**Hand-over after customer visit: walking toy robot**

The customer supplies electronic toys to a large retail group, which reopens the price every year. They want an infrared-controlled robot for children from three years up. It should walk, turn on the spot, talk, play back a child's voice and shoot soft discs. It replaces a line that no longer sells, and volume is 200,000 a year.

**What it must do**
- Go forwards and backwards on hard floor and thin mats, at 0.15 m/s or more in its fastest gait. The legs must be seen to step and the arms to swing.
- Turn its head at least 40° each way. Children will twist head and arms by hand, and nothing may break.
- Shoot the foam discs they already sell as refills: 38 mm across, 4 mm thick, 13 mm hole. It holds at least eight, and each flies 1 m before landing.
- Carry seventeen keys, because their quiz and song software is finished and needs them.
- Obey their own infrared handset, which they supply.

**Limits**
- Standing with arms down and feet level: 420 mm high, 240 mm wide, 150 mm deep, to suit the shelf carton.
- 1.25 kg with cells.
- 7.5 V from AA cells that parents change.
- Children press on the head with up to 40 N and push the robot along. The drives must survive it.
- Indoor use. EN 71-1 and EN 62115 apply, including projectiles and access to the cells.

**Price**
They will pay USD 13 ex works, without cells or handset, and expect it to fall each year. Money spent on tools is easier to defend than money in every robot.

**Our side**
We mould plastic and assemble toys. We do not machine metal in series, and the line is seasonal labour with power screwdrivers, so nothing may need setting or calibrating by hand.

# The design

## What the brief means in newtons

At the 1.25 kg limit the robot weighs 12.3 N, about 6.1 N a foot. A child's 40 N on the head makes it 52 N, or 26 N a foot if the load is central. If the robot is then pushed along with its drives at rest, the tyres must skid. At a friction of 0.8 that is 26 × 0.8 = 21 N at each foot. This case sizes gears and legs; walking itself is gentler.

## Walking without balancing

| Option | At the brief's limits | Result |
|---|---|---|
| Real steps, one foot lifted | Feet 82 mm apart: 12.3 N × 41 mm = 0.50 N m sideways | Eighteen times what a toy gearbox gives |
| Motor at the hips, one-way wheels | Few drives | Cannot reverse or turn on the spot |
| Driven wheels in the feet, passive legs | Under 2 N a foot | Chosen |

Driving the feet in turn makes steps, together a glide, and against each other a turn.

Each leg is a parallelogram of two links 20 mm apart, 112 mm from hip to ankle. On a single link the sole would tilt with the leg: at 10° its 79 mm wheelbase would lift 14 mm at one end. Two parallelograms alone would let the body fall forwards over both feet, so a rocker above the hips keeps the legs opposed.

The front link runs on upwards to a fork. The fork is 52 mm above the hip and drives a 35 mm arm lever, so 10° of leg gives about 15° of arm swing with no extra motor.

## One gearbox, used four times

The price decides this. Feet, neck and disc feed share one case, worm and gear set: a 24:1 worm stage, then 12 to 30 teeth, 60:1 in all. Each has a size 130 brushed motor, and a fifth motor spins the launcher. Nothing has an encoder. The neck has a centre switch and the feed a stroke switch, so the line calibrates nothing.

| Axis | Needs | Has |
|---|---|---|
| Foot | Closing the stride 12.3 × tan 10° / 2 = 1.1 N, rolling about 0.6 N; × 12 mm = 0.020 N m | 1.06 mN m × 60 × 0.44 = 0.028 N m; peak 0.09 |
| Neck | About 0.005 N m of bearing friction, plus the leads | 0.09 N m; clutch slips at 0.12 |
| Feed | Disc into the nip, to be tested | 0.028 / 0.009 = 3.1 N at mid-stroke |
| Launch rotor | Short burst from its own inertia, to be tested | 0.001 N m |

A foot's peak of 0.09 / 0.012 = 7.5 N exceeds the 6.1 N that an unloaded tyre can hold even at a friction of 1. The wheels therefore slip before the motor stalls. If a child presses on the robot the motor may stall, but its fuse then trips and the gears bear the 0.09 N m, so a stall calls for no clutch.

## Where the discs fit

In the chest, only 57 mm is free between key board and main board, and the launcher deck is 80 mm deep. It goes in the head, with the magazine upright under a lid. A cocked spring would need a latch and would stay loaded with the power off. I use a spinning rubber-tyred rotor with a fixed rubber bumper opposite.

The gap is 36.5 mm, so a disc is squeezed by 1.5 mm. A crank of 9 mm throw slides a pusher 18 mm and takes the disc about 15 mm forward. The tyre meets it after about 12 mm; a 5 mm throw would not reach.

At 9,000 rpm the 22 mm tyre runs at 10.4 m/s. The disc rolls along the bumper at half that, 5.2 m/s.

## Joints that give way to a child

- **Neck:** six sprung fingers in 24 flutes slip at 0.12 N m, which is 1.9 N at an ear.
- **Shoulder:** a two-fingered detent clicks every 15° and lets go at 0.1 N m. Stops allow 45° back and 120° forward.
- **Elbow:** a squeezed rubber ring holds it by friction over 40°.

## Rocker and leg bar under the push

The 21 N at a foot becomes 21 × 112 / 21 = 112 N at the rocker's tip, which sits 21 mm above the hip. The rocker's arm, 18 mm from its pivot, sees 112 × 13.5 / 75 = 20 MPa, a third of acetal's yield stress of about 60 MPa. The leg bar is glass-filled nylon, flanged round the hip where its moment peaks.

## Pieces and how they are made

| Pieces | Material | Process and what it asks |
|---|---|---|
| Body and limb shells, trims, keys, launcher deck and cover | ABS | Moulded; half shells with draft, 1.8 mm main walls |
| Visor, lenses, ear rings | PC | Moulded; visor dye passes infrared |
| Gears, cases, wheels, rocker, crank, detents | Acetal | Moulded; slides for the tyre grooves |
| Compound gear | PA6 | Moulded, gated on the pinion |
| Hip frame, leg bars, leg links | PA6-GF30 | Moulded, parted at mid-thickness |
| Contact mat | Silicone | Moulded over carbon pills |
| Axles, gear pins, hip rods | Steel | Cold-headed, knurled for pressing in, with clip grooves rolled in the hip rods; bought to our drawings, as we don't machine metal |
| Discs, bumper | Foam, natural rubber | Die-cut |
| Five boards of four kinds | FR4 | Reflow-soldered |

At 200,000 a year moulds pay back quickly. Leg bars, links, wheels and shoulder caps each come from one tool for both sides.

Also bought in are motors, O-ring tyres, dowel pins, two 28 mm speakers, a microphone, switches, contacts and screws. One 2.6 × 8 mm screw serves everywhere except the battery door.

## Leads through moving joints

Nineteen leads pass through the neck's 13 mm bore, with a slack loop and a tie below. Two run down each leg beside the links; the arms have none. Only the two foot plugs are alike, and they share a pin-out. Each motor has its own resettable fuse.

## Building and opening it

1. Close the gearboxes and fit them in the feet, then add links and leg shells.
2. Slide the legs on the hip rods and clip them.
3. Build arms, launcher and head.
4. Lay legs, arms and head into the back shell, plug in, and close the chest with six screws.
5. Cement on the belt plate, load the cells and test.

To change the cells, parents open only the battery door, which has a captive screw. For repair, the six torso screws are reached from behind, but the cemented belt plate bridges the waist and has to come off first.

## Check against the brief

| Target | Verdict |
|---|---|
| 420 × 240 × 150 mm | Met: 364 × 210 × about 132 |
| 1.25 kg | Design mass 985 g; current estimate about 1.1 kg. Within the limit, to be weighed |
| 0.15 m/s | Met in the glide while the cells can give the motors 6 V: π × 24 mm × 2.5 rev/s = 0.19 m/s. Stepping moves the body at about half that, below the target. The legs are still in the glide, so we have to ask the customer whether it counts as a gait; if not, the feet need a faster and stronger drive |
| Reverse, turn, thin mats | Reverse met. Turning drags the toe rollers sideways, so turning and mats are to be tested. The soles clear the floor by only 1.5 mm, so the toes, and in reverse the heels, butt against the edge of a thicker mat and must be raised or bevelled |
| Visible steps and arm swing | Met: 10° and 15° each way |
| Head 40° | Met: 45° each way |
| Twisting by hand | Neck and shoulder slip between their stops; slip torques and stops to be tested |
| Eight discs, 1 m | Nine held. 5.2 m/s × 0.245 s of fall = 1.3 m without drag; to be tested |
| Seventeen keys | Met |
| Speech, recording, handset | Speakers and microphone fitted. The infrared receiver and voice circuits are planned for the boards but not in the model yet; to be tested with the customer's handset |
| 7.5 V from AA | Met: five cells |
| 40 N and pushing | Pressed centrally: 21 N × 12 mm = 0.25 N m at the axle, against an estimated 0.33 for the pinion; to be tested. Missed if all 40 N comes over one foot: 46 N × 0.8 × 12 mm = 0.44 N m. Before release, each foot therefore needs a slip clutch between output gear and axle, which lets go above the motor's 0.09 N m and below the pinion's tested strength. The model doesn't have this clutch yet. Its room in the shared case and its price have to be worked out |
| EN 71-1, EN 62115 | Tool-opened door; a half-gram disc carries about 7 mJ. To be tested |
| 200,000 a year | Served by moulding and mirrored or shared tools |
| USD 13 | Not costed; parts, labour and tools have to be priced before release, with the yearly reduction in mind. Served by the common gearbox, passive legs, shared tools and lack of encoders |

**Weak spots**
- Pressing on one side can put more than about 35 N on one axle, and pushing then overloads the pinion. This stays open until each foot has its slip clutch.
- Play of 0.12 mm in the leg joints lets the body pitch about 0.7° each way.
- Timed moves drift as the cells fade.
- A hanging arm clears the thigh by only about 2 mm.

design.py (build123d, millimetres) builds the pieces and their assembly, and ends with product, the parts list, where each made piece names the folder of its shop programs. Part 1 of 4:

FILE: design.py
import math
from bisect import bisect
from functools import cache
from itertools import accumulate

from build123d import *

# Head, torso, pelvis and legs are drawn at their standing heights; arms about their joints. Limbs are the left ones, +x outward.

# ---------------------------------------------------------------- Sizes
SLOPE = math.tan(math.radians(1))  # draft
SHUT_OFF = math.tan(math.radians(3))  # the lean of a window's edges, and of all steel that shuts on steel
WALL, RIB, TRIM, CEMENT, PLAY = 1.8, 1.2, 1.3, 0.04, 0.2
COVE, GATE_POCKET = WALL / 2, (3.4, 0.6)  # the radius of inside corners; width and depth of the room for a gate's vestige
SIDES = (1, -1)  # left and right; outer and inner
SCREW, PILOT, CLEAR, BOSS, WELL, SPIGOT = 2.6, 2.05, 2.8, 5, 5.6, 1  # thread-forming screws, their bosses and wells
SCREW_SEAT = SPIGOT + WALL
PIN, PEG, SOCKET, BOARD, PIVOT_PLAY = 3, 4, 6.4, 1.6, 0.12
TRIM_PEG, BEZEL_PEG = 2, 1.5  # the pegs that locate a trim in its shell, given as (across, across, tip)

EAR_Z, SHOULDER_Z, HIP_Z, ANKLE_Z = 311, 237, 150, 38
ARM_X, LEG_X, ELBOW_Z = 81, 41, -46
HIP_Y, LINK_Y = -8, 12  # the two links of a leg
NECK_RANGE, HIP_RANGE, ELBOW_RANGE, ARM_RANGE = 45, 10, 40, (-45, 120)
NECK_TURN, STRIDE, CLICKS, ELBOW_BEND = 5, 7.5, {1: 5, -1: 3}, {1: 36, -1: 2}

# Gearbox, the same for feet, neck and feeder: worm 1:24, spur 12:30
MODULE, BACKLASH, SPREAD, PINION_SHIFT = 0.5, 0.06, 0.1, 0.3
PINION_TEETH, WHEEL_TEETH, OUTPUT_TEETH, NECK_TEETH = 12, 24, 30, 60
WORM_D, WORM_TURNS, WHEEL_FACE, GEAR_HUB = 5, 6, 2.4, 6
SHAFT, GEAR_PIN, LONG_SHAFT, SHORT_SHAFT, PIN_LENGTH = 2.5, 2, 30, 22, 16
GRIP, KNURL_GRIP = 0.06, 0.02  # interference in acetal, and in ABS and PC
IDLER_X = MODULE * (PINION_TEETH + OUTPUT_TEETH) / 2 + SPREAD
WORM_Y = (MODULE * WHEEL_TEETH + WORM_D + SPREAD) / 2
MOTOR_X, MOTOR_D, MOTOR_FLAT, MOTOR_LENGTH, MOTOR_SHAFT, MOTOR_NOSE, MOTOR_TAIL = 19, 20, 15, 25, 2, 6.15, 10  # size 130 (FA-130)
MOTOR_EDGES, TAIL_LENGTH = (0.8, 0.5), 2.3  # radii of the can's nose and of the end cap; the rear boss
CASE_HALF, CASE_WALL, EAR = 9, 1.4, 1.4
CASE = ((-10, -10, 9.5), (6, -10, 9.5), (17, -8, 3), (19.1, -5.4, 2.4), (19.1, -3.1, 0.8), (45.6, -3.1, 2.4), (45.6, 20.3, 2.4), (17.4, 20.3, 2.4), (17.4, 13.6, 2), (3, 13.6, 4), (-10, 7, 8))
CASE_EARS, CASE_PEGS, TAG_Y, TAG_LENGTH = ((0, 16.5), (49.5, -2.5)), ((-4.5, 9.2), (18.2, -5.2)), 6.5, 3.5

# Foot. Rows: height, toe, heel, half width, fullness of toe and heel
FOOT = tuple((z, a, b, w, w, n, m) for z, a, b, w, n, m in (
    (1.5, -69, 61, 32, 2.7, 3.2), (14, -68.3, 60.3, 31, 2.7, 3.2), (22, -65, 59.5, 28.5, 2.7, 3.2), (29, -57, 57, 24.5, 2.7, 3),
    (35, -47, 49, 21.5, 2.6, 2.8), (41, -37, 37, 19, 2.6, 2.6), (47, -28, 28, 16, 2.6, 2.6)))
BAND_TOP = ((-80, 17), (-37, 32.5, 4), (-17, 18, 25), (24, 16, 25), (46, 30, 10), (70, 31))
BAND_FOOT = ((-80, 11.5), (-60, 17.6, 10), (-45, 24.5, 3.5), (-41, 3, 2), (44, 3, 2), (48, 20, 6), (70, 21))
FOOT_SCREWS, INSTEP_GROOVE = ((-58, 9), (21, 38), (53.7, 9)), ((-38, 33), (-36.4, 33), (-36.4, 50), (-38, 50))
AXLE_Y, WHEEL_D, TYRE, STRETCH, TRACK = 37, 24, 3, 0.5, 12.4
ROLLER_Y, ROLLER_D, ROLLER_X = -42, 16, 15
BAND_PEGS, LEAD_Y = ((-28, 10, 27), (24, 10, 27)), -14.5

# Leg. Rows: height, front, back, inner depth, outer depth, fullness
SHIN = ((26, -48, 50, 35, 32.5, 2.6, 2.6), (46, -42, 47, 33, 29.5, 2.6, 2.6), (62, -31, 39, 28, 25.5, 2.5, 2.5),
        (78, -24, 31, 22.5, 23.5, 2.4, 2.4), (92, -23, 27, 20.5, 23, 2.4, 2.4), (107, -25, 27.5, 21, 24.5, 2.4, 2.4))
HEM = ((-60, 59), (-22, 37, 30), (10, 28, 25), (32, 39, 30), (65, 58))
SHIN_PANEL = ((0, 101), (12.5, 101, 5), (13.5, 86, 6), (9, 78, 4), (15, 68, 8), (15, 36))
SHIN_SCREWS, SHIN_PEGS = ((-20, 61), (27, 57)), (62, 94)
MEDALLION_AT, MEDALLION_D, MEDALLION_TILT, JEWEL_D = (28.4, 11, 51), 39, 14, 21
THIGH = ((107.5, -22.6, 24.6, 18.8, 22, 2.5, 2.4), (120, -22.3, 24.3, 18.4, 21.3, 2.5, 2.4), (133, -21.6, 23, 17.8, 20, 2.5, 2.4),
         (145, -19.5, 20.5, 16.8, 17.3, 2.5, 2.4), (155, -15, 16.5, 15, 12.8, 2.4, 2.3), (161, -9, 11.5, 12, 7.5, 2.2, 2.2))
THIGH_SCREWS, THIGH_PEGS = ((-15.5, 112.4), (17.5, 112.4)), (119, 135)
THIGH_PANEL = ((-13, 100), (-13, 132, 8), (0, 141, 8), (15, 132, 8), (15, 100))
HIP_TRIM = {1: ((-1, 121), (2, 128.5), (9, 132, 10), (11.5, 143), (19, 146.5, 10), (30, 156), (30, 170), (-1, 170)),
            -1: ((1, 110), (1, 161), (-30, 124), (-30, 110))}
HIP_BAND_Z, HIP_BAND_RISE, HIP_GROOVE_Z = (143.6, 157), 0.7, 151.5  # the band's edges and its groove run level
HIP_LOBE = ((-30, 127), (-19, 120, 8), (1, 118, 40), (21, 120, 8), (32, 127))
HIP_PEGS, MEDALLION_PEGS = {1: ((-5, 149, 11.8), (6, 149, 11.8)), -1: ((-7, 127, -15), (9, 127, -15))}, ((0, -11, -5), (0, 11, -5))
LINK_X, LINK_THICK, LINK_WIDTH, LINK_CRANK, BAR_Y, BAR_FLANGE = -9.5, 4, 8, 4, -4, 2
BAR_EDGES = {-1: ((HIP_Y - LINK_WIDTH / 2, ANKLE_Z), (-11, 107), (-11, 138), (-14, 147), (-14, 181)), 1: ((HIP_Y + LINK_WIDTH / 2, ANKLE_Z), (0, 62), (3, 135), (3, 181))}
HIP_ROD, CLIP_GROOVE, CLIP_D, CLIP_THICK = 4, 3.2, 7, 0.6  # retaining washer DIN 6799 3.2
CLIP_X = LEG_X + LINK_X + LINK_THICK / 2 + PLAY
ROD_END = CLIP_X + 1.6
ROCKER_Z, ROCKER_THICK, ROCKER_TIP, ROCKER_POST, LEVER, LEVER_PIN = 171, 5, 7, 6, 35, 4

# Pelvis. Rows: height, front, back, half widths, fullness
PELVIS = ((124, -17, 15, 12, 12, 2.2, 2.2), (130, -28, 26, 26, 26, 2.3, 2.3), (142, -36, 34, 41, 41, 2.4, 2.4), (158, -39, 37, 48, 48, 2.5, 2.5), (182, -39, 37, 50, 50, 2.5, 2.5))
WAIST_Z = 176
WAIST = ((118, -104, 98, 110, 110, 2.5, 2.5), (WAIST_Z - 0.1, -34.5, 29, 45, 45, 2.5, 2.5))
LEG_OPENING = ((19, 118), (19, 131, 6), (38, 154, 40), (50.5, 170), (70, 170), (70, 118))
LEG_RIM, LEG_RIM_Y = ((0, 128.4), (10, 129), (18, 131.3), (22.8, 135.5), (26, 144), (24.2, 154), (14.7, 163.8), (0, 166.9)), -1  # a land inside the opening's edge
PELVIS_SCREWS, PELVIS_BOSS_X, WEB = ((-17, 140), (19, 140)), 21, 3
UPRIGHTS = ((-24, -17), (6, 13))
REAR_PAD, REAR_PAD_X, REAR_NUB = ((24, 175.4), (36.5, 173.5, 2), (39.5, 168, 2), (38, 162, 1.9), (24, 161)), 13, ((9, 125), (11, 120.5, 1.5), (16, 121, 1.5), (18, 126))
BELT = ((0, 179.6), (12, 179, 30), (24.5, 174, 1), (22.5, 158, 30), (8, 144, 12), (0, 141.5))
BADGE = ((0, 164.6), (10.5, 167.3, 0.8), (13.5, 162, 0.8), (4, 150.5, 0.8))
BELT_FACET, BELT_RISE, BADGE_HOLE_Z = ((0, 171), (12, 171.2, 40), (28, 174.5), (28, 185), (0, 185)), 2.2, 157.5
BELT_PEGS, BEZEL_PEGS, BADGE_PEGS = ((0, 146, -34.5), (0, 168.8, -36)), ((-14.3, 161.6, -38.3), (14.3, 161.6, -38.3)), ((-6, 162, -39), (6, 162, -39))

# Torso. Rows: height, half width, depth in front and behind, fullness in front and behind
CHEST = tuple((z, -w, w, f, b, n, m) for z, w, f, b, n, m in (
    (WAIST_Z, 42.5, 34, 28, 3, 3), (185, 46.3, 44.5, 31, 2.5, 2.9), (198, 50, 52, 33, 2.3, 3), (214, 52, 55, 34, 2.3, 3),
    (230, 50, 53.5, 34, 2.3, 3), (244, 43, 47.5, 33.5, 2.3, 2.8), (257, 28, 28, 27, 2.1, 2.4)))
PANEL_Y, BARREL_R, BARREL_X, COLLAR_R, COLLAR_Z = -46.5, 25, 58.4, 32, 263.1
ARC_AT, ARC_TILT, ARC_BACK = (0, -42, 235), 20, 12.5  # the lens is drawn off the chest on a slant
ARC = ((0, 16.5), (13, 16.5, 40), (32, 6.8, 32), (39.5, -8.5, 3), (45.5, -9.3, 2.5), (43.5, -19.5, 3.8), (36, -21.7, 3.6), (32.5, -10.6, 20), (26.5, 0.6, 22), (11, 7.4, 32), (0, 7.4))
ARC_WINDOWS = ((0, 247.3, 10, 2), *((s * x, z, w, h) for x, z, w, h in ((31.1, 234, 1.7, 2), (37.7, 218.5, 2.6, 2.5)) for s in SIDES))
ARC_LAMPS = tuple((s * x, z, s * turn) for x, z, turn in ((4.5, 246.4, 0), (30.4, 233.6, 125), (35.5, 218.5, 90)) for s in SIDES)  # one behind each window, two at the top
ARC_PEGS, ARC_LAND_R = ((-19, 9, 1), (19, 9, 1)), 39.5  # the land blunts the upper edge of the top window
RIB_PITCH = 4.3
KEY_Z, KEY_D, KEY_HEIGHT = 210.7, 8.6, 3.9
ROUND_KEYS = ((0, 0), (0, 17.6), (0, 27.8), *((s * x, z) for x, z in ((13, 24.8), (24, 17.3), (12.2, 14.6), (23, 6.3)) for s in SIDES))
PETAL_R, PETAL_ANGLES, PETAL = 9.3, (48, 132, 225, 315), ((-3.2, -2.6, 1), (1.6, -5.6, 1), (3.4, 0, 8), (1.6, 5.6, 1), (-3.2, 2.6, 1))
BAR_R, BAR_ANGLES, BAR = 19.5, (205, 335), ((-3.4, -5, 0.8), (2, -6.8, 0.8), (3.2, 0, 20), (2, 6.8, 0.8), (-3.4, 5, 0.8), (-2.6, 0, 15))
KEY_SPOTS = (*ROUND_KEYS, *(polar_spot for r, angles in ((PETAL_R, PETAL_ANGLES), (BAR_R, BAR_ANGLES)) for polar_spot in
                            [(r * math.cos(math.radians(a)), r * math.sin(math.radians(a))) for a in angles]))
KEY_BOARD = ((0, 37.4), (7.5, 37.4, 1), (12, 32, 2), (20, 29, 3), (29.3, 27, 1.5), (33.6, 21.2, 2), (36.9, 10.6, 2), (36.9, 4.5, 1.5), (26, -13, 3), (13, -20.5, 3), (0, -20.5))
KEY_SCREWS, MAT_DEPTH = ((-15.7, 3.6), (15.7, 3.6), (-8, -16.2), (8, -16.2)), 7
STEM_D, STEM_FLAT, PILL_D, PILL_THICK, KEY_TRAVEL = 3.6, 1.1, 2.4, 0.5, 1
TORSO_SCREWS = tuple((s * x, z) for x, z in ((49, 253.5), (49, 220.5), (23, 181.2)) for s in SIDES)
PACK_X, PACK_Z, PACK_Y, DOOR_Y = 43.2, (185.3, 254.7), 48.8, 46.2
CELL_D, CELL_PITCH, CELL_LENGTH, CELL_Y, BAY_Y, BAY_X, BAY_Z, BAY_WALL = 14.3, 14.5, 50.3, 38.4, 31, 36.5, (192, 248), 1.6  # five AA cells, IEC R6
CONTACT, TAG, PIP_D, PIP, DOOR_SCREW, DOOR_TABS = 0.4, 3, 3.7, 0.6, (-45.5, 205), (204, 236)
DOOR_THREAD, DOOR_NECK, INSERT_D, INSERT_LENGTH, RETAINER = 2.5, 1.8, 3.5, 4, 0.5  # M2.5 captive screw, its insert and retaining washer
SWITCH_Y, SWITCH_Z, SWITCH_HOLES, SWITCH_THROW = 19.6, 182.3, 9.5, 3  # slide switch with holes 19 apart
MAIN_Y, MAIN_Z, MAIN_SIZE, MAIN_SCREWS = 22.4, 215.5, (70, 46), ((-31, -19), (31, -19), (-31, 19), (31, 19))
PLUG_PITCH = {"ZH": 1.5, "PH": 2, "EH": 2.5}  # JST series; only the two foot plugs, which have one pin-out, are alike in series and ways
SOCKETS = {"audio": (-21, -1, "ZH"), "brow": (-7.4, -1, "PH"), "ears": (6.2, -1, "ZH"), "launcher": (20.8, -1, "EH"),  # all lie below the neck gearbox
           "right foot": (-23.5, -19, "PH"), "neck": (-13, -19, "PH"), "battery": (-2.5, -19, "EH"), "keys": (10.2, -19, "PH"), "left foot": (23, -19, "PH")}
KEY_SOCKET, BROW_PADS, EAR_PADS, PAD_PITCH = (0, -8), (0, -5.7), (0, -11), 3.6
HUB_D, JOURNAL_D, SADDLE_X = 18, 14, 40.8

# Neck drive
FRAME_Z, FRAME_THICK, FRAME_X, FRAME_Y, RAIL_X = 242, 2, 31, (-26, 18), 27
NECK_BOX_AT, NECK_IDLER_Z = (21, -13, 229.5), 250.2
SPIGOT_D, SPIGOT_END_D, SPIGOT_BORE, NECK_JOURNAL, THRUST_R, STOP_R, STOP_X, TIE_Z = 17, 15.8, 13, 19, 9.8, 20, 15.25, 235
FLUTES, FLUTE, FLUTE_LENGTH, CLUTCH_FINGERS, FINGER_WIDTH, FINGER_THICK, SEAT_TAPER = 24, 0.5, 3, 6, 3.5, 1, 0.7 * SLOPE
CAM_ANGLES, CAM_Z, CENTRE_SWITCH_X = (105, 180), 238.7, -12
NECK_KEY = ((11.5, 0), (6.5, 9.8), (-6.5, 9.8), (-11.5, 0), (-6.5, -9.8), (6.5, -9.8))

# Head. Rows: x, chin, crown, depth in front and behind, fullness below and above
HEAD = ((-53.5, 279.5, 342.5, 31.5, 31.5, 2, 2), (-48, 277, 344.7, 34.3, 33.8, 2.05, 2), (-42, 271, 348, 40, 37.5, 2.25, 2.05), (-33, 265, 352, 44.5, 41.5, 2.5, 2.15),
        (-18, 260, 355.5, 48.5, 45, 2.7, 2.25), (0, 259, 357, 50, 46.5, 2.8, 2.3))
HEAD += tuple((-row[0], *row[1:]) for row in HEAD[-2::-1])
HEAD_FLOOR, HEAD_SCREWS = 264.5, ((-37, 279), (37, 279), (-26, 346), (26, 346))
MOUTH_X, MOUTH_Z, MIC_Z, MIC_D, EYE_X, EYE_Z, EYE_D = 22.4, (293, 300), 281, 6, 24.5, 319.5, 21.5
VISOR = ((0, -45.5, 332), (20, -42.5, 333.5), (32, -36, 337.5), (37, -24, 344.5), (36.5, 0, 351), (37, 20, 345), (29, 32, 340), (19, 42, 329), (0, 45, 324))
BROW = ((0, -27), (4.5, -27), (4.5, -36), (19, -34.5, 26), (29.5, -19), (32.5, -21), (21, -38, 30), (0, -39.5))
LID_D, LID_Z, TOP_Z = 50, 357.4, 364
LID_HINGE, LID_LUG, LID_ROOT, LID_RANGE, DRIVER_SLOT = (29, 356.6), 5, 22, 95, (20, 31.5)
CATCH_WIDTH, CATCH_THICK, CATCH_ROOT, CATCH_NOSE = 8, 1.1, 359, 350.2  # the tongue that keeps the lid shut
VISOR_TAB, BROW_WINDOW = (31.5, 34.5, 2.8, 349), ((8, 336, 1), (11, 339.5, 1), (21, 340.3, 1.5), (22, 345.8, 1.5))
EAR_D, EAR_X, EAR_BORE, EAR_FLANGE_X, EAR_RIBS, SPEAKER_D, EAR_POSTS = 55, 64.5, 37, 49.8, 48, 28, 21
EAR_BOARD_D, EAR_BOARD_HOLE, EAR_LUG = 49, 12, 3
BROW_BOARD_AT, BROW_SIZE, BROW_SCREWS, BROW_LAMPS = (-26.5, 337), (35, 17), ((-13.5, -3.5), (13.5, -3.5)), ((-14, 6.2), (0, 6.6), (14, 6.2))

# Launcher
DISC_D, DISC_HOLE, DISC_THICK, DISCS = 38, 13, 4, 9
DECK_Z, COVER_Z, TUBE_D, CHANNEL = 293.5, 298.7, 41.5, 19.5
CHANNEL_Y, CHANNEL_LEAD = (-10, 30), (0.6, 2)  # the ends of the channel's walls; width and height of their lead-in
DECK = ((0, -41), (24, -41, 1), (24, -36), (36, -30, 4), (38, -10, 10), (36, 20, 10), (31, 36.2, 3), (0, 38.5))
DECK_SCREWS = ((-28, 12), (28, 12), (-26.5, -31))
ROTOR_AT, ROTOR_D, BUMPER_AT, BUMPER_D, BUMPER_POST = (29, -20), 22, (-25.5, -20), 14, 6
KEEPER_OFFSET, KEEPER_THICK, KEEPER_LEAD = 2, 1.4, 1  # the rib over the launch motor: beside its axis, at its root, and its lead-in
CRANK_Y, THROW, CRANK_PIN, FEED_BOX_Z, PUSHER_BACK, PUSHER_CLEAR = 21, 9, 4, 280, 34.5, 2
STROKE_X, STROKE_BACK, STROKE_TAGS, BLADE, OVERTRAVEL = -22, 0.9, (-3, -1.2), 14, 0.8

# Arm. Rows: height, front, back, inner depth, outer depth, fullness inside and outside
UPPER_ARM = ((-58, -14, 14, 12.5, 15, 2.3, 2.3), (-39, -16.5, 16.5, 14, 18, 2.5, 2.3), (-24, -20, 20, 17.5, 20.5, 3, 2.3), (-12, -22.5, 22.5, 19.2, 21.5, 3.6, 2.2),
             (0, -23, 23, 19.8, 21, 4, 2.2), (13, -19.5, 19.5, 19.2, 16.5, 4, 2.2), (19.5, -13, 13, 18, 11, 3.4, 2.2), (22.8, -6, 6, 16, 6, 2.6, 2.2))
ARM_SCREW_Z, ELBOW_GAP, TONGUE_R, TONGUE_X, DRUM_D, DRUM_X = -24.5, 7.85, 7.2, 6, 41, -22.4
CAP_SIDE, CAP_FRONT, CAP_RIM = ((0, 7, 4), (11, -11, 20), (19, -27.2, 5), (34, -27.2), (34, 40), (0, 40)), ((0, -27), (7, -26.5, 14), (30, -1), (30, 40), (0, 40)), 3.5
CAP_PEGS = ((-7, 11, 13.5), (7, 11, 13.5))
NOTCHES, NOTCH_R, NOTCH_DEPTH, DETENT_X, DETENT_THICK, STOP_LUG = 24, 12.9, 0.7, -15.8, 3.2, 12
DETENT_PLATE, DETENT_LENGTH, DETENT_WIDTH, DETENT_ARM, NOSE_LENGTH = 1.6, 11.5, 4, 1.3, 3
FOREARM = ((-76, -10, 10, 11, 14, 2.3, 2.3), (-70, -16, 15, 15.5, 16.8, 2.3, 2.3), (-59, -21, 18.2, 18, 18.7, 2.3, 2.3), (-45, -23.5, 19, 18.5, 19, 2.3, 2.3),
           (-30, -20.5, 18, 17.5, 17, 2.3, 2.3), (-15, -15, 15, 14, 14.7, 2.3, 2.3), (-8, -13.5, 13.5, 12.8, 14, 2.3, 2.3))
FOREARM_SCREWS, CUFF_AT, CUFF_WAY, GUARD_X = ((0, -18),), (0, -21, -50), (-0.5, -0.8, -1), 10.1
GUARD_LIP = ((-77.4, -7.5, 7.5, 8, 13.2, 2.3, 2.3), (-76.2, -11.5, 11.3, 12, 15.6, 2.3, 2.3), (-74, -14.2, 13.6, 14, 16.8, 2.3, 2.3), (-71.5, -14, 13.4, 13.5, 15.4, 2.3, 2.3))
OVAL_AT, OVAL, STUD_D, STUD_X, STUD_JEWEL = (-1, -49), (13, 22), 18, 23.3, 11
FIST_AT, FIST_TILT, FIST_HALF, FINGER, FIST_PEGS = (-2, -3, -49), 16, 13, 6.2, ((-4.6, 12.5), (4.6, 12.5))
FIST = ((0, 6), (7, 5), (10.6, -6), (11.5, -20), (9.8, -29), (4, -33.4), (0, -34), (-5.5, -33), (-10.5, -28), (-11.5, -18), (-10.5, -6), (-7, 5))  # knuckles as facets
KNUCKLES, THUMB_X = ((1.3, -33.1), (6.9, -30.2), (-1.3, -33.1), (-7.6, -29.8)), -15  # the creases open sideways, and the thumb lies close so as to pass the thigh
FINGER_GROOVE, CREASE = (1.4, 0.8), 0.4  # width and depth between the fingers; radius at the bottom of the creases
FIST_PINS = ((6.5, -5), (6.5, -23))


# ---------------------------------------------------------------- Lofted skins
# A skin is given by rows: (along, across from, across to, depth on the minus side, depth on the plus side, fullness, fullness).
# Fullness 2 is an ellipse, 4 nearly square. axes, such as "zyx", names along, across and the pull of the mould.
def spot(axes, along, across, out):
    return Vector(*((along, across, out)[axes.index(k)] for k in "xyz"))


def evened(rows, count):
    """Rows at even steps, on a smooth curve through the given ones."""
    steps = [math.hypot(b[0] - a[0], max(abs(v - u) for u, v in zip(a[1:5], b[1:5]))) for a, b in zip(rows, rows[1:])]
    rates = [[(v - u) / h for u, v in zip(a, b)] for a, b, h in zip(rows, rows[1:], steps)]
    slopes = [rates[0], *([2 * p * q / (p + q) if p * q > 0 else 0 for p, q in zip(a, b)] for a, b in zip(rates, rates[1:])), rates[-1]]
    out = []
    for i in range(count):
        s, k = i * sum(steps) / (count - 1), 0
        while k < len(steps) - 1 and s > steps[k]:
            s, k = s - steps[k], k + 1
        t, h = s / steps[k], steps[k]
        out.append([(1 + 2 * t) * (1 - t) ** 2 * a + t * (1 - t) ** 2 * h * p + t * t * (3 - 2 * t) * b + t * t * (t - 1) * h * q
                    for a, b, p, q in zip(rows[k], rows[k + 1], slopes[k], slopes[k + 1])])
    return out


def arch(row, side, by_end, draft):
    """Thirteen points of half a section, each with its outward normal. It leans in from the parting plane by the draft."""
    _, a0, a1, low, high, n0, n1 = row
    middle, half, rise = (a0 + a1) / 2, (a1 - a0) / 2, high if side > 0 else low
    lean, fine = min(draft * rise, 0.5 * half), []
    for k in range(201):
        t, n = k * math.pi / 200, n1 if (k < 100 if by_end else side > 0) else n0
        r = math.sin(t) ** (2 / n) if 0 < k < 200 else 0
        fine.append(complex(middle + (half - lean * r) * math.copysign(abs(math.cos(t)) ** (2 / n), math.cos(t)), rise * r))
    run = [0, *accumulate(abs(b - a) for a, b in zip(fine, fine[1:]))]
    marks = [(bisect(run, run[-1] * k / 12) - 1, run[-1] * k / 12) for k in range(1, 12)]
    points = [fine[0], *(fine[i] + (fine[i + 1] - fine[i]) * (s - run[i]) / (run[i + 1] - run[i]) for i, s in marks), fine[-1]]
    normals = [1, *(-1j * (b - a) / abs(b - a) for a, b in zip(points, points[2:])), -1]
    return points, normals, lean / rise


@cache
def skin(rows, axes, side=0, wall=0, ends=None, by_end=False, count=13):
    """A smooth solid through the rows, or its half on one side of the parting plane; its flat ends have draft.
    wall: the solid that lies so much further in (out, if negative); ends: how far its two ends move along."""
    rows, (first, last) = evened(rows, count), ends or (wall, -wall)
    near = [(max(i - 1, 0), min(i + 1, count - 1)) for i in range(count)]
    steep = [min(math.hypot(1, max(abs(rows[b][k] - rows[a][k]) for k in (1, 2)) / (rows[b][0] - rows[a][0])), 3) for a, b in near]
    sections = [[] for _ in rows]
    for s in (1, -1):
        arches = [arch(row, s, by_end, 1.5 * SLOPE * k) for row, k in zip(rows, steep)]
        for i, ((points, normals, lean), (a, b)) in enumerate(zip(arches, near)):
            shift, tilt = first + (last - first) * i / (count - 1), SLOPE * (1 - 2 * i / (count - 1))
            rates = [((q - p) / n).real / (rows[b][0] - rows[a][0]) for p, q, n in zip(arches[a][0], arches[b][0], normals)]
            points = [p - n * (wall * math.hypot(1, m) - m * shift) for p, n, m in zip(points, normals, rates)]
            step = sum(abs(q - p) for p, q in zip(points, points[1:])) / 12
            ways = [spot(axes, way * tilt, -lean, way * s).normalized() * step for way in (1, -1)]
            places = [spot(axes, rows[i][0] + shift + tilt * p.imag, p.real, s * p.imag) for p in points]
            sections[i].append(Edge.make_spline(places, ways, parameters=list(range(13)), scale=False))
    faces, pull = [], spot(axes, 0, 0, 1)
    for k, flank in enumerate(Shell.make_loft([Wire(edges) for edges in sections]).faces().sort_by(Axis((0, 0, 0), -pull))):
        if side in (0, 1 - 2 * k):
            *seams, one, other = sorted(flank.edges(), key=lambda edge: abs((edge @ 0.5).dot(pull)))
            chords = [Edge.make_line(edge @ 1, edge @ 0) for edge in (one, other)]
            faces += [flank, Face(Wire([one, chords[0]])), Face(Wire([other, chords[1]]))]
            faces += [Face(Wire([seams[0], chords[0], seams[1], chords[1]]))] if side else []
    return Solid(Shell(faces)).fix()


# ---------------------------------------------------------------- Plain tools
def profile(axes, level, points):
    """A closed outline across the last of axes. A point (u, v, radius) is a rounded corner."""
    face = Face(Wire.make_polygon([spot(axes, p[0], p[1], level) for p in points]))
    for p in points:
        if len(p) > 2:
            face = face.fillet_2d(p[2], [face.vertices().sort_by_distance(spot(axes, p[0], p[1], level))[0]])
    return face


def prism(axes, points, start, end, drift=(0, 0)):
    """An outline drawn out along the last of axes; drift leans it, for draft on one side."""
    return Solid.extrude(profile(axes, start, points), spot(axes, *(d * abs(end - start) for d in drift), end - start))


def offset_points(points, by):
    """The outline that lies so much further out."""
    flat = [complex(*p[:2]) for p in points]
    sense = math.copysign(1, sum((a.conjugate() * b).imag for a, b in zip(flat, flat[1:] + flat[:1])))
    out = []
    for a, b, c, point in zip(flat[-1:] + flat, flat, flat[1:] + flat[:1], points):
        n, m = (-1j * sense * (q - p) / abs(q - p) for p, q in ((a, b), (b, c)))
        corner = b + by * (n + m) / (1 + (n / m).real)
        out.append((corner.real, corner.imag, *(max(r + by * math.copysign(1, sense * (m / n).imag), 0.2) for r in point[2:])))
    return out


def drafted(axes, points, start, end, slope=SLOPE):
    """An outline drawn out along the last of axes, narrowing towards end (widening, if slope is negative)."""
    far = offset_points(points, -slope * abs(end - start))
    return Solid.make_loft([profile(axes, start, points).outer_wire(), profile(axes, end, far).outer_wire()], ruled=True)


def oblong(u0, u1, v0, v1, *radius):
    return [(u0, v0, *radius), (u1, v0, *radius), (u1, v1, *radius), (u0, v1, *radius)]


def block(axes, u0, u1, v0, v1, start, end, slope=SLOPE):
    return drafted(axes, oblong(min(u0, u1), max(u0, u1), min(v0, v1), max(v0, v1)), start, end, slope)


def notch(axes, u0, u1, v0, v1, depth):
    """A window that opens into the parting plane: so large at its end, and wider towards its mouth."""
    return block(axes, u0, u1, v0, v1, depth, 0, -SHUT_OFF)


def corners(solid, inside=True):
    """The creases of a solid, or else its outside edges."""
    normals = {}
    for face in solid.faces():
        for edge in face.edges():
            normals.setdefault(edge, []).append(face.normal_at(edge @ 0.5))
    return ShapeList(edge for edge, n in normals.items() if n[0].get_angle(n[-1]) > 5 and solid.is_inside(edge @ 0.5 + (n[0] - n[-1]).normalized() * 0.05) == inside)


def coved(room, parting, radius=COVE):
    """The room within a half shell with its edges rounded, all but those in the parting plane."""
    room = room.solid()
    return room.fillet(radius, [edge for edge in corners(room, False) if abs((edge @ 0.5).dot(parting.z_dir)) > 0.01])


def both_ways(points):
    """A whole outline from its half on the plus side."""
    return [*points, *((-p[0], *p[1:]) for p in points[::-1] if p[0])]


def closed(line, level):
    """The area between an open line and a level."""
    return [*line, (line[-1][0], level), (line[0][0], level)]


def rod(axes, u, v, start, end, d, slope=0):
    """A round bar along the last of axes, narrowing towards end by slope."""
    plane, length = Plane(spot(axes, u, v, start), z_dir=spot(axes, 0, 0, end - start)), abs(end - start)
    return Solid.make_cone(d / 2, d / 2 - slope * length, length, plane) if slope else Solid.make_cylinder(d / 2, length, plane)


def post(axes, u, v, tip, root, d=BOSS, hole=PILOT):
    """A boss, d across at its tip, cored as deep as a core pin of that size bears."""
    floor = tip + math.copysign(min(7.5 * hole, abs(root - tip)), root - tip)
    return rod(axes, u, v, tip, root, d, -0.6 * SLOPE).cut(rod(axes, u, v, tip, floor, hole, 0.6 * SLOPE))


def well(axes, u, v, side, wall=0, start=SCREW_SEAT):
    """The room for a screw's head and its driver, from the outside of a shell down to its floor."""
    return rod(axes, u, v, side * start, side * 55, WELL + 2 * wall, -0.6 * SLOPE)


def within(room, solids):
    return [piece for solid in solids for piece in (solid & room).solids()]


def screw_fixings(axes, places, side, heads, room):
    """Adds a shell's share of its screw joints: wells on the side of the heads, and on the other bosses that pilot in their flared mouths."""
    if side != heads:
        add(within(room, [post(axes, u, v, -side * SPIGOT, side * 55) for u, v in places]))
        return
    add(within(room, [well(axes, u, v, side, RIB, 0) for u, v in places]))
    for u, v in places:
        add([well(axes, u, v, side), rod(axes, u, v, side * SPIGOT, 0, BOSS + PLAY, -0.4), rod(axes, u, v, 0, side * 4, CLEAR)], mode=Mode.SUBTRACT)


def pegs(axes, places, side, play=0, d=TRIM_PEG):
    """The pegs of a trim, from their tips out through its shell; with play, their holes."""
    return [rod(axes, u, v, tip - side * 20 * play, tip + side * 9, d + play) for u, v, tip in places]


def slant_slots(axes, spots, lean):
    """Slots for pegs that come in on a slant, and cross the wall at these points."""
    half = TRIM_PEG / 2 + 0.05
    across = [[getattr(p, k.upper()) for k in axes] for p in spots]
    return [prism(axes, oblong(u - half, u + half, v - half - lean, v + half + lean, 1), w - 6, w + 6) for u, v, w in across]


def layer(rows, axes, side, top, tool, bottom=CEMENT, **shape):
    """The part within tool of a layer on a skin, from bottom to top above it."""
    return (skin(rows, axes, side, -top, **shape) & tool).cut(skin(rows, axes, side, -bottom, **shape))


def halved(solid, axes, side):
    return solid & rod(axes, 0, 0, 0, side * 500, 1500)


def other_hand(piece):
    with BuildPart() as part:
        add(piece)
        mirror(about=Plane.YZ, mode=Mode.REPLACE)
    return part.part


def turned(points):
    """A solid of revolution about z from (radius, height) points; a third number rounds the corner."""
    with BuildPart() as part:
        revolve(profile("xzy", 0, points), Axis.Z)
    return part.part


def turned_on_x(points, z):
    """The same about a line along x at the height z, from (radius, x) points."""
    return turned(points).moved(Plane((0, 0, z), x_dir=(0, 0, 1), z_dir=(1, 0, 0)).location)


def lens(d, edge, crown):
    """A flat-backed, domed disc."""
    rim = Wire.make_polygon([(0, 0, crown), (0, 0, 0), (d / 2, 0, 0), (d / 2, 0, edge)], close=False)
    with BuildPart() as part:
        revolve(Face(Wire([*rim.edges(), Edge.make_tangent_arc((0, 0, crown), (1, 0, 0), (d / 2, 0, edge))])), Axis.Z)
    return part.part


def polar(r, angle):
    return r * math.cos(math.radians(angle)), r * math.sin(math.radians(angle))


def vee(apex, base, angle, *radius):
    """A right-angled nose or notch that lies on a radius at this angle."""
    turn = complex(*polar(1, angle))
    points = [turn * complex(r, across) for r, across in ((base, base - apex), (apex, 0), (base, apex - base))]
    return [(p.real, p.imag, *more) for p, more in zip(points, ((), radius, ()))]


def sector(r0, r1, start, end):
    """A part of a flat ring, between two angles."""
    arcs = [Edge.make_three_point_arc(*(polar(r, a) for a in (start, (start + end) / 2, end))) for r in (r0, r1)]
    return Face(Wire([*arcs, *(Edge.make_line(polar(r0, a), polar(r1, a)) for a in (start, end))]))


def teeth(count, phase=0):
    """The outline of an involute spur gear of 20 degrees, with a tooth at the angle phase. The pinions' profile is shifted, for thick roots and a long contact."""
    pitch, pressure, shift = MODULE * count / 2, math.radians(20), MODULE * PINION_SHIFT * (count == PINION_TEETH)
    base, tip, root = pitch * math.cos(pressure), pitch + shift + MODULE, pitch + shift - 1.4 * MODULE
    involute, thick = lambda a: math.tan(a) - a, math.pi * MODULE / 2 + 2 * shift * math.tan(pressure) - BACKLASH
    half = lambda r: thick / (2 * pitch) + involute(pressure) - involute(math.acos(min(base / r, 1)))
    at = lambda r, a: Vector(r * math.cos(a), r * math.sin(a))
    edges, step = [], 2 * math.pi / count
    for k in range(count):
        a = math.radians(phase) + k * step
        edges += [Edge.make_three_point_arc(*(at(r, a - half(r)) for r in (root, pitch + shift, tip))), Edge.make_line(at(tip, a - half(tip)), at(tip, a + half(tip))),
                  Edge.make_three_point_arc(*(at(r, a + half(r)) for r in (tip, pitch + shift, root))), Edge.make_line(at(root, a + half(root)), at(root, a + step - half(root)))]
    return Face(Wire(edges))


# ---------------------------------------------------------------- Gearbox: output on z, motor along x
def case_rooms(side):
    """One for the gears, round the bosses of their shafts, and one for the motor; both are rounded at the floor."""
    floor, bearing = side * (CASE_HALF - CASE_WALL), side * (GEAR_HUB + PLAY)
    gears = drafted("xyz", offset_points([*CASE[:4], (CASE[3][0], CASE[-2][1], CASE[3][2]), *CASE[-2:]], -CASE_WALL), 0, floor)
    gears = gears.cut(*(rod("xyz", u, 0, bearing, side * CASE_HALF, d, -slope) for u, d, slope in ((0, BOSS, SLOPE), (IDLER_X, 3.3, 0.45)))).solid()
    motor = drafted("xyz", oblong(MOTOR_X - 0.15, CASE[5][0] - CASE_WALL, CASE[5][1] + CASE_WALL, CASE[6][1] - CASE_WALL, 1), 0, floor)
    return [room.fillet(CASE_WALL / 2, room.faces().sort_by(Axis.Z)[-(side > 0)].edges()) for room in (gears, motor)]


def gear_case(side):
    """Half of the case. Its walls cradle the motor, and its bosses carry the output shaft and the gear pin."""
    floor = CASE_HALF - CASE_WALL
    with BuildPart() as part:
        add(drafted("xyz", CASE, 0, side * CASE_HALF))
        fillet(part.faces().sort_by(Axis.Z)[-(side > 0)].edges(), 1.5 * CASE_WALL)
        for u, v in CASE_EARS:
            add(prism("xyz", oblong(u - 3.2 - 4.5 * (u > 0), u + 3.2, v - 3.2 - 3 * (u == 0), v + 3.2, 3), 0, side * EAR))
        add(case_rooms(side), mode=Mode.SUBTRACT)
        add([cradle(MOTOR_X, MOTOR_NOSE), cradle(MOTOR_X + MOTOR_LENGTH, MOTOR_TAIL)], mode=Mode.SUBTRACT)
        add(tag_window(side), mode=Mode.SUBTRACT)
        add(rod("xyz", 0, 0, 0, side * CASE_HALF, SHAFT + 0.15), mode=Mode.SUBTRACT)
        add(rod("xyz", IDLER_X, 0, 0, CASE_HALF, GEAR_PIN + 0.06) if side > 0 else rod("xyz", IDLER_X, 0, 0, -PIN_LENGTH / 2, GEAR_PIN - KNURL_GRIP), mode=Mode.SUBTRACT)
        add([rod("xyz", u, v, 0, side * EAR, CLEAR) for u, v in CASE_EARS], mode=Mode.SUBTRACT)
        add([rod("xyz", u, v, 0, side * (floor + 0.2), 3.2, -SLOPE / 2) for u, v in CASE_PEGS])
        add([rod("xyz", u, v, 0, 2 + (side > 0) * 0.5, 1.5 + (side > 0) * 0.1) for u, v in CASE_PEGS], mode=Mode.SUBTRACT if side > 0 else Mode.ADD)
    return part.part


def cradle(x, boss):
    return rod("yzx", WORM_Y, 0, x - 2, x + 2, boss + 0.1)


def tag_window(side):
    return block("xyz", MOTOR_X + MOTOR_LENGTH - 1, MOTOR_X + MOTOR_LENGTH + 2, WORM_Y - TAG_Y + 0.5 - 2, WORM_Y + TAG_Y - 0.5 + 2, 0, side * 1.2)


def make_gear_case():
    return gear_case(-1)


def make_gear_cover():
    return gear_case(1)


def make_worm():
    """One start, right-handed, pressed on the motor's shaft. The backlash comes off the wheel."""
    lead, flank = math.pi * MODULE, math.tan(math.radians(20))
    tip, root = WORM_D / 2 + MODULE, WORM_D / 2 - 1.25 * MODULE
    half = lambda r: (lead / 4 - (r - WORM_D / 2) * flank) * 2 * math.pi / lead
    at = lambda r, a: (r * math.cos(a), r * math.sin(a))
    with BuildSketch() as thread:
        with BuildLine():
            ThreePointArc(at(tip, -half(tip)), (tip, 0), at(tip, half(tip)))
            ThreePointArc(at(root, half(root)), (-root, 0), at(root, -half(root)))
            for s in SIDES:
                Spline([at(r, s * half(r)) for r in (root + (tip - root) * k / 6 for k in range(7))])
        make_face()
    with BuildPart() as part:
        turn = Solid.extrude_linear_with_rotation(thread.face(), (0, 0, 0), (0, 0, lead), 360)
        add([turn.moved(Pos(0, 0, k * lead)) for k in range(WORM_TURNS)], clean=False)
        add(rod("xyz", 0, 0, -1, WORM_TURNS * lead + 1, MOTOR_SHAFT - GRIP), mode=Mode.SUBTRACT, clean=False)
    return part.part


def make_compound_gear():
    with BuildPart() as part:
        extrude(teeth(WHEEL_TEETH, 180 / WHEEL_TEETH), WHEEL_FACE / 2, both=True)
        extrude(teeth(PINION_TEETH, 180 / PINION_TEETH), GEAR_HUB)
        add(rod("xyz", 0, 0, 0, -GEAR_HUB, 4.5, SLOPE))
        Hole((GEAR_PIN + PIVOT_PLAY) / 2)
    return part.part


def make_output_gear():
    low = WHEEL_FACE / 2 + 0.4
    with BuildPart() as part:
        extrude(teeth(OUTPUT_TEETH).moved(Pos(0, 0, low)), GEAR_HUB - low)
        add(rod("xyz", 0, 0, low, GEAR_HUB - 2, 10.6, SLOPE), mode=Mode.SUBTRACT)
        add(rod("xyz", 0, 0, GEAR_HUB, -GEAR_HUB, 5.7, SLOPE))
        Hole((SHAFT - GRIP) / 2)
    return part.part


def shaft_outline(length, d=SHAFT):
    """Knurled where it is pressed into a moulding."""
    return [(0, 0), (d / 2 - 0.3, 0), (d / 2, 0.3), (d / 2, length - 0.3), (d / 2 - 0.3, length), (0, length)]


ROD_GROOVES = [(ROD_END + x, ROD_END + x + CLIP_THICK + 0.05) for x in (-CLIP_X - CLIP_THICK - 0.05, CLIP_X)]


def make_hip_rod():
    """A clip in each groove keeps a leg on."""
    with BuildPart() as part:
        add(turned(shaft_outline(2 * ROD_END, HIP_ROD)))
        add([turned(oblong(CLIP_GROOVE / 2, HIP_ROD, *groove)) for groove in ROD_GROOVES], mode=Mode.SUBTRACT)
    return part.part


def make_gear_pin():
    return turned(shaft_outline(PIN_LENGTH, GEAR_PIN))


def make_axle():
    return turned(shaft_outline(LONG_SHAFT))


def make_neck_shaft():
    return turned(shaft_outline(LONG_SHAFT))


def make_crank_shaft():
    return turned(shaft_outline(SHORT_SHAFT))


def tyre_seat(d):
    return d / 2 - TYRE + STRETCH


def grooved_wheel(d, rim, hub_r, hub, shaft):
    """A dished wheel, on which an O-ring of this outer diameter is stretched by 6% between two flanges."""
    seat = tyre_seat(d)
    half = [(0, hub), (hub_r, hub), (hub_r, 0.8), (seat - 1.4, 0.8), (seat - 1.4, rim), (seat + 0.9, rim), (seat + 0.9, 1.3), (seat, 0.5)]
    with BuildPart() as part:
        add(turned([*((r, -z) for r, z in half), *half[::-1]]))
        Hole((shaft - GRIP) / 2)
    return part.part


def make_wheel():
    return grooved_wheel(WHEEL_D, 2.3, 3, 2.6, SHAFT)


def make_roller():
    with BuildPart() as part:
        add(turned([(0, 0), (2.9, 0), (3.1, ROLLER_X - 4), (ROLLER_D / 2, ROLLER_X - 4, 1), (ROLLER_D / 2, ROLLER_X - 0.8, 1), (3.1, ROLLER_X - 0.8), (3.1, ROLLER_X - PLAY), (0, ROLLER_X - PLAY)]))
        Hole((PIN + PLAY) / 2)
        add(rod("xyz", 0, 0, 0, ROLLER_X - 2.4, PIN + 0.45, 0.55 * SLOPE), mode=Mode.SUBTRACT)
    return part.part


# ---------------------------------------------------------------- Foot
def foot_openings(side):
    """Windows in the sole for wheels and rollers, and in the top for links and leads."""
    front, back, depth = (LEAD_Y - 2.5, LEAD_Y + 2.5, 2.5) if side > 0 else (HIP_Y - 9, LINK_Y + 7, 12)
    return [notch("yzx", AXLE_Y - 17.7, AXLE_Y + 11.7, 0, 4.2, side * (TRACK + 4)), notch("yzx", ROLLER_Y - 7.7, ROLLER_Y + 7.7, 0, 4.2, side * (ROLLER_X + 0.2)),
            notch("yzx", front, back, FOOT[-1][0] - 3, FOOT[-1][0] + 1, side * depth)]

def foot(side):
    """Ribs tie the bosses of the ankle pins to the roof. The pins are pressed into the outer half."""
    room, link_face = skin(FOOT, "zyx", 0, WALL / 2, by_end=True), LINK_X + side * (LINK_THICK / 2 + PLAY)
    half, low = (0.85, 4.6) if side > 0 else (0.75, 8)
    with BuildPart() as part:
        add(skin(FOOT, "zyx", side, by_end=True))
        add(coved(skin(FOOT, "zyx", side, WALL, by_end=True), Plane.YZ), mode=Mode.SUBTRACT)
        add([*foot_openings(side), *pegs("yzx", [(y, z, side * tip) for y, z, tip in BAND_PEGS], side, 0.1)], mode=Mode.SUBTRACT)
        add(layer(FOOT, "zyx", side, 1, drafted("yzx", INSTEP_GROOVE, 0, side * 25, -SLOPE), -0.5, by_end=True), mode=Mode.SUBTRACT)
        screw_fixings("yzx", FOOT_SCREWS, side, -1, room)
        for y in (HIP_Y, LINK_Y):
            rib = block("yzx", y - half, y + half, ANKLE_Z - low, FOOT[-1][0] - 1.2, side * 26, link_face + side * 0.5, 0.55 * SLOPE)
            boss = rod("yzx", y, ANKLE_Z, link_face, side * 26, SOCKET, -0.6 * SLOPE).fuse(rib).solid()
            add(within(room, [boss.fillet(COVE / 2, corners(boss).filter_by(lambda edge: edge.length > SOCKET))]))
            add([rod("yzx", y, ANKLE_Z, link_face, 0, PIN - 0.04), rod("yzx", y, ANKLE_Z, 0, 17, 2.6, 0.55 * SLOPE)] if side > 0 else
                rod("yzx", y, ANKLE_Z, link_face, -PIN_LENGTH - 0.5, PIN + PIVOT_PLAY), mode=Mode.SUBTRACT)
        add(within(room, [post("yzx", ROLLER_Y, ROLLER_D / 2, side * (ROLLER_X + PLAY), side * 40, BOSS + 0.4)]))
        add(rod("yzx", ROLLER_Y, ROLLER_D / 2, side * ROLLER_X, side * (ROLLER_X + 5.2), PIN + 0.15, 0.55 * SLOPE), mode=Mode.SUBTRACT)
        if side > 0:
            add(within(room, [post("yzx", AXLE_Y - u, WHEEL_D / 2 + v, EAR, 40) for u, v in CASE_EARS]))
    return part.part


def foot_band_blank():
    return skin(FOOT, "zyx", 1, -TRIM, by_end=True) & drafted("yzx", [*BAND_TOP, *BAND_FOOT[::-1]], 0, 36, 0.6 * SLOPE)


def foot_band_seat():
    return skin(FOOT, "zyx", 0, -CEMENT, by_end=True).cut(*pegs("yzx", BAND_PEGS, 1))


@cache
def make_foot_band_left_half():
    with BuildPart() as part:
        add(foot_band_blank())
        add(foot_band_seat(), mode=Mode.SUBTRACT)
    return part.part


def make_foot_band_right_half():
    return other_hand(make_foot_band_left_half())


# ---------------------------------------------------------------- Leg
def knee_opening(side):
    return notch("yzx", BAR_EDGES[-1][1][0] - 0.3, LINK_Y - LINK_CRANK + 4.5, SHIN[-1][0] - 2.4, THIGH[0][0] + 2.4, side * 13.6)


def hem(side, rise=-SLOPE, drop=0):
    return prism("yzx", closed(HEM, 0), 0, side * 45, (0, rise)).moved(Pos(0, 0, -drop))


def hip_window():
    return drafted("yzx", oblong(BAR_EDGES[-1][-1][0] - 0.5, LINK_Y + 5, HIP_Z - 11.4, HIP_Z + 25, 3), 0, -30, -SHUT_OFF)


def thigh_top():
    """The inner half ends under the hip trim, where the window would leave a sliver."""
    return block("yzx", -25, 25, HIP_Z, HIP_Z + 25, 0, -30, -SHUT_OFF)


def bar_sockets(heights, side, room):
    """Sockets that take the pegs of the leg bar and hold it between them."""
    add(within(room, [post("yzx", BAR_Y, z, LINK_X + side * LINK_THICK / 2, side * 40, SOCKET, PEG + 0.28) for z in heights]))


def shin_body(side):
    """With the raised panel down its front."""
    return skin(SHIN, "zyx", side).fuse(skin(SHIN, "zyx", side, -0.7) & prism("xzy", both_ways(SHIN_PANEL), -60, 0))


def shin(side):
    room = skin(SHIN, "zyx", 0, WALL / 2)
    with BuildPart() as part:
        add(shin_body(side))
        add(skin(SHIN, "zyx", side, WALL, (-1, -WALL)), mode=Mode.SUBTRACT)
        add([hem(side), knee_opening(side), *(medallion_slots() if side > 0 else ())], mode=Mode.SUBTRACT)
        screw_fixings("yzx", SHIN_SCREWS, side, -1, room)
        bar_sockets(SHIN_PEGS, side, room)
    return part.part


def thigh(side):
    room = skin(THIGH, "zyx", 0, WALL / 2)
    with BuildPart() as part:
        add(skin(THIGH, "zyx", side))
        if side > 0:
            add(layer(THIGH, "zyx", side, 1, drafted("yzx", THIGH_PANEL, 5, 30, -SLOPE), -0.4), mode=Mode.SUBTRACT)
        add(skin(THIGH, "zyx", side, WALL), mode=Mode.SUBTRACT)
        add([knee_opening(side), *pegs("yzx", HIP_PEGS[side], side, 0.1)], mode=Mode.SUBTRACT)
        screw_fixings("yzx", THIGH_SCREWS, side, -1, room)
        bar_sockets(THIGH_PEGS, side, room)
        if side > 0:
            add(within(room, [block("yzx", y - 1, y + 1, THIGH[0][0], z - 1.6, 30, 0, 0.55 * SLOPE) for y, z in THIGH_SCREWS]))
        else:
            add([hip_window(), thigh_top()], mode=Mode.SUBTRACT)
    return part.part


def hip_trim_blank(side):
    """A lobe on the inner side; on the outer a lobe at the front and one at the back, under a raised, grooved band."""
    outline = prism("xzy", HIP_TRIM[side], -40, 40)
    if side < 0:
        return (skin(THIGH, "zyx", side, -TRIM) & outline & prism("yzx", closed(HIP_LOBE, 170), 0, -30, (0, SLOPE))).cut(hip_window())
    strips = [block("yzx", -40, 40, *heights, -1, 30) for heights in ((HIP_BAND_Z[0], HIP_GROOVE_Z - 0.1), (HIP_GROOVE_Z + 0.1, HIP_BAND_Z[1]))]
    return skin(THIGH, "zyx", side, -TRIM).fuse(*within(skin(THIGH, "zyx", side, -TRIM - HIP_BAND_RISE), strips)) & outline


def hip_trim_seat(side):
    return skin(THIGH, "zyx", 0, -CEMENT).cut(*pegs("yzx", HIP_PEGS[side], side))


def hip_trim(side):
    with BuildPart() as part:
        add(hip_trim_blank(side))
        add(hip_trim_seat(side), mode=Mode.SUBTRACT)
    return part.part


MEDALLION = Pos(*MEDALLION_AT) * Rot(0, 90 - MEDALLION_TILT, 0)


def medallion_blank():
    """The jewel's seat has a pocket for the vestige of its gate."""
    r, seat = MEDALLION_D / 2, JEWEL_D / 2 + 0.1
    pocket, floor = GATE_POCKET[0] / 2, 1.6 - GATE_POCKET[1]
    return turned([(0, -6), (r + 0.6, -6), (r, 2.2, 2.5), (seat + 2.5, 3.8, 3), (seat, 3.2), (seat, 1.6), (pocket, 1.6), (pocket - 0.1, floor), (0, floor)])


def medallion_seat():
    """The shin, and the hollow over it."""
    return [solid.cut(*pegs("xyz", MEDALLION_PEGS, 1)) for solid in (skin(SHIN, "zyx", 1, -CEMENT).moved(MEDALLION.inverse()), rod("xyz", 0, 0, -8, 0, MEDALLION_D - 2.6, 3 * SLOPE))]


def medallion_slots():
    return slant_slots("yzx", [(MEDALLION * Pos(u, v, -1.7)).position for u, v, _ in MEDALLION_PEGS], 0.45)


def medallion():
    with BuildPart() as part:
        add(medallion_blank())
        for seat in medallion_seat():
            add(seat, mode=Mode.SUBTRACT)
    return part.part


def make_shin_jewel():
    return lens(JEWEL_D, 1, 2)


def make_leg_bar():
    """The front link, flanged where it bends most. It carries the shells, takes the rocker's tip in a window, and the arm lever's pin in its fork."""
    fork, face = SHOULDER_Z - LEVER, LINK_THICK / 2
    side = lambda s, inset=0: [(y - s * inset, z) for y, z in BAR_EDGES[s][::s]]
    depth = both_ways([(face, SHIN_PEGS[1] - 6), (face + BAR_FLANGE, THIGH_PEGS[0] + 10), (face + BAR_FLANGE, HIP_Z + 6), (face, ROCKER_Z - 2)])
    with BuildPart() as part:
        with BuildSketch(Plane.YZ):
            add(profile("xyz", 0, [*side(1), (5.5, fork - 8), (5.5, fork + 6, 2), (-5.5, fork + 6, 2), (-5.5, fork - 8), *side(-1)]))
            with Locations((HIP_Y, ANKLE_Z)):
                Circle(LINK_WIDTH / 2)
                Circle((PIN + PIVOT_PLAY) / 2, mode=Mode.SUBTRACT)
            with Locations((HIP_Y, HIP_Z)):
                Circle((HIP_ROD + PIVOT_PLAY) / 2, mode=Mode.SUBTRACT)
            with Locations((HIP_Y, ROCKER_Z)):
                RectangleRounded(ROCKER_TIP + PIVOT_PLAY, ROCKER_THICK + 2.4, 0.5, mode=Mode.SUBTRACT)
            with Locations((0, fork + 3)):
                SlotCenterToCenter(8, LEVER_PIN + PLAY, rotation=90, mode=Mode.SUBTRACT)
        extrude(amount=face, both=True)
        add([prism("yzx", side(s) + side(s, BAR_FLANGE)[::-1], -5, 5) & prism("xzy", depth, -20, 20) for s in SIDES])
        add([rod("yzx", BAR_Y, z, 0, s * (face + 3), PEG) for z in SHIN_PEGS + THIGH_PEGS for s in SIDES])
    return part.part


def make_leg_link():
    """The rear link, cranked past the thigh's screw and ribbed against buckling."""
    y, low, high, face = LINK_Y - LINK_CRANK, ANKLE_Z + 18, HIP_Z - 18, LINK_THICK / 2
    line = [(LINK_Y, ANKLE_Z), (y, low), (y, high), (LINK_Y, HIP_Z)]
    with BuildPart() as part:
        with BuildSketch(Plane.YZ):
            add(profile("xyz", 0, [(u + s * LINK_WIDTH / 2, z) for s in SIDES for u, z in line[::s]]))
            for z, d in ((HIP_Z, HIP_ROD), (ANKLE_Z, PIN)):
                with Locations((LINK_Y, z)):
                    Circle(LINK_WIDTH / 2)
                    Circle((d + PIVOT_PLAY) / 2, mode=Mode.SUBTRACT)
        extrude(amount=face, both=True)
        add(prism("xzy", both_ways([(face, low - 4), (face + 1.5, low + 6), (face + 1.5, high - 6), (face, high + 4)]), y - 1.2, y + 1.2))
    return part.part


# ---------------------------------------------------------------- Pelvis
def pelvis_body(side, wall=0):
    """With the pad under the switch; the room within is rounded."""
    body = skin(PELVIS, "zyx", side, wall) & skin(WAIST, "zyx", 0, wall, count=4)
    return (coved(body, Plane.YZ, wall) if wall else body).fuse(drafted("yzx", offset_points(REAR_PAD, -wall), 0, side * (REAR_PAD_X - wall)))


def belt_notches(side):
    """Each half of the pelvis has half of the holes for the pegs of the belt plate."""
    return [halved(hole, "yzx", side) for hole in pegs("xzy", BELT_PEGS, -1, 0.1)]


def leg_opening(side):
    return prism("xzy", [(side * p[0], *p[1:]) for p in LEG_OPENING], -60, 60)


def leg_rim(side):
    """Blunts the inner edge of the opening for the leg, which crosses the wall on a slant."""
    middle = (LEG_RIM[0][1] + LEG_RIM[-1][1]) / 2
    wires = [Wire(Edge.make_spline([(side * x, LEG_RIM_Y + y * size, middle + (z - middle) * size) for y, z in both_ways(LEG_RIM)], periodic=True)) for x, size in ((15, 1.015), (52, 0.985))]
    return Solid.make_loft(wires, ruled=True)


def waist_opening(side):
    return prism("xyz", [(0, -26), (side * 20, -24), (side * 39.7, -17.8), (side * 39.7, 9.2), (side * 35, 15.6), (0, 17.5)], WAIST_Z - 3.5, WAIST_Z + 3)


def pelvis(side):
    room = skin(PELVIS, "zyx", 0, WALL / 2)
    with BuildPart() as part:
        add([pelvis_body(side), drafted("yzx", REAR_NUB, 0, side * 2.5)])
        add([pelvis_body(side, WALL), waist_opening(side), *belt_notches(side)], mode=Mode.SUBTRACT)
        add([leg_opening(side), leg_rim(side)], mode=Mode.SUBTRACT)
        if side > 0:
            add(within(room, [post("yzx", y, z, -WEB / 2 - SPIGOT, 8) for y, z in PELVIS_SCREWS]))
            add([rod("yzx", y, z, WEB / 2, PELVIS_BOSS_X, BOSS + 2.4, -0.6 * SLOPE).cut(rod("yzx", y, z, PELVIS_BOSS_X, WEB / 2, BOSS, 0.6 * SLOPE)) for y, z in PELVIS_SCREWS])
        else:
            add([rod("yzx", y, z, -WEB / 2, -PELVIS_BOSS_X, WELL + 2 * RIB, -0.6 * SLOPE) for y, z in PELVIS_SCREWS])
            for y, z in PELVIS_SCREWS:
                add([rod("yzx", y, z, -SCREW_SEAT - WEB / 2, -PELVIS_BOSS_X, WELL, -0.6 * SLOPE), rod("yzx", y, z, 0, -WEB / 2 - SPIGOT, BOSS + PLAY), rod("yzx", y, z, 0, -6, CLEAR)], mode=Mode.SUBTRACT)
        ties = [block("yzx", y + math.copysign(3.3, y), math.copysign(45, y), z - 0.9, z + 0.9, side * 40, side * WEB / 2, 0.55 * SLOPE) for y, z in PELVIS_SCREWS]
        add(within(room, ties))
        add(leg_opening(side), mode=Mode.SUBTRACT)
    return part.part


def make_left_pelvis():
    return pelvis(1)


def make_right_pelvis():
    return pelvis(-1)


def on_pelvis(outline, rise):
    """What lies within an outline, out to rise above the front of the pelvis."""
    return skin(PELVIS, "zyx", 0, -rise) & drafted("xzy", outline, -22, -50)


def belt_blank():
    facet = layer(PELVIS, "zyx", 0, BELT_RISE + 1, drafted("xzy", both_ways(BELT_FACET), -25, -50, -SLOPE), BELT_RISE - 0.7)
    return on_pelvis(both_ways(BELT), BELT_RISE).cut(facet, *pegs("xzy", BEZEL_PEGS, -1, 0.1, BEZEL_PEG), *pegs("xzy", BADGE_PEGS, -1, 0.1))


def belt_seat():
    """The pelvis, the chest, and the hollow in which the plate's rim bridges the waist."""
    hollow = drafted("xzy", offset_points(both_ways(BELT), -1.5), -20, -48)
    waist = prism("xyz", both_ways([(0, -35), (14, -33.8), (30, -27), (30, -10), (0, -10)]), WAIST_Z - 5, WAIST_Z + 5)
    return [(skin(PELVIS, "zyx", 0, -CEMENT) & skin(WAIST, "zyx", 0, -CEMENT, count=4).fuse(hollow, waist)).cut(*pegs("xzy", BELT_PEGS, -1)), skin(CHEST, "zxy", -1, -0.15)]


def make_belt_plate():
    with BuildPart() as part:
        add(belt_blank())
        for seat in belt_seat():
            add(seat, mode=Mode.SUBTRACT)
    return part.part


def bezel_blank():
    return on_pelvis(offset_points(both_ways(BADGE), 2.2), BELT_RISE + 1.6).cut(drafted("xzy", both_ways(BADGE), -50, -20))


def badge_blank():
    """Its foot stops short of the bezel, to leave room for the gate."""
    outline = [*BADGE[:-1], (BADGE[-1][0] + 0.3, BADGE[-1][1] + 0.4, BADGE[-1][2])]
    return on_pelvis(offset_points(both_ways(outline), -0.15), BELT_RISE + 1.3).cut(rod("xzy", 0, BADGE_HOLE_Z, -20, -50, 2))


def badge_seat(places, d):
    return skin(PELVIS, "zyx", 0, -BELT_RISE - CEMENT).cut(*pegs("xzy", places, -1, d=d))


def on_belt(blank, seat):
    with BuildPart() as part:
        add(blank)
        add(seat, mode=Mode.SUBTRACT)
    return part.part


def make_bezel():
    return on_belt(bezel_blank(), badge_seat(BEZEL_PEGS, BEZEL_PEG))


def make_triangle():
    return on_belt(badge_blank(), badge_seat(BADGE_PEGS, TRIM_PEG))
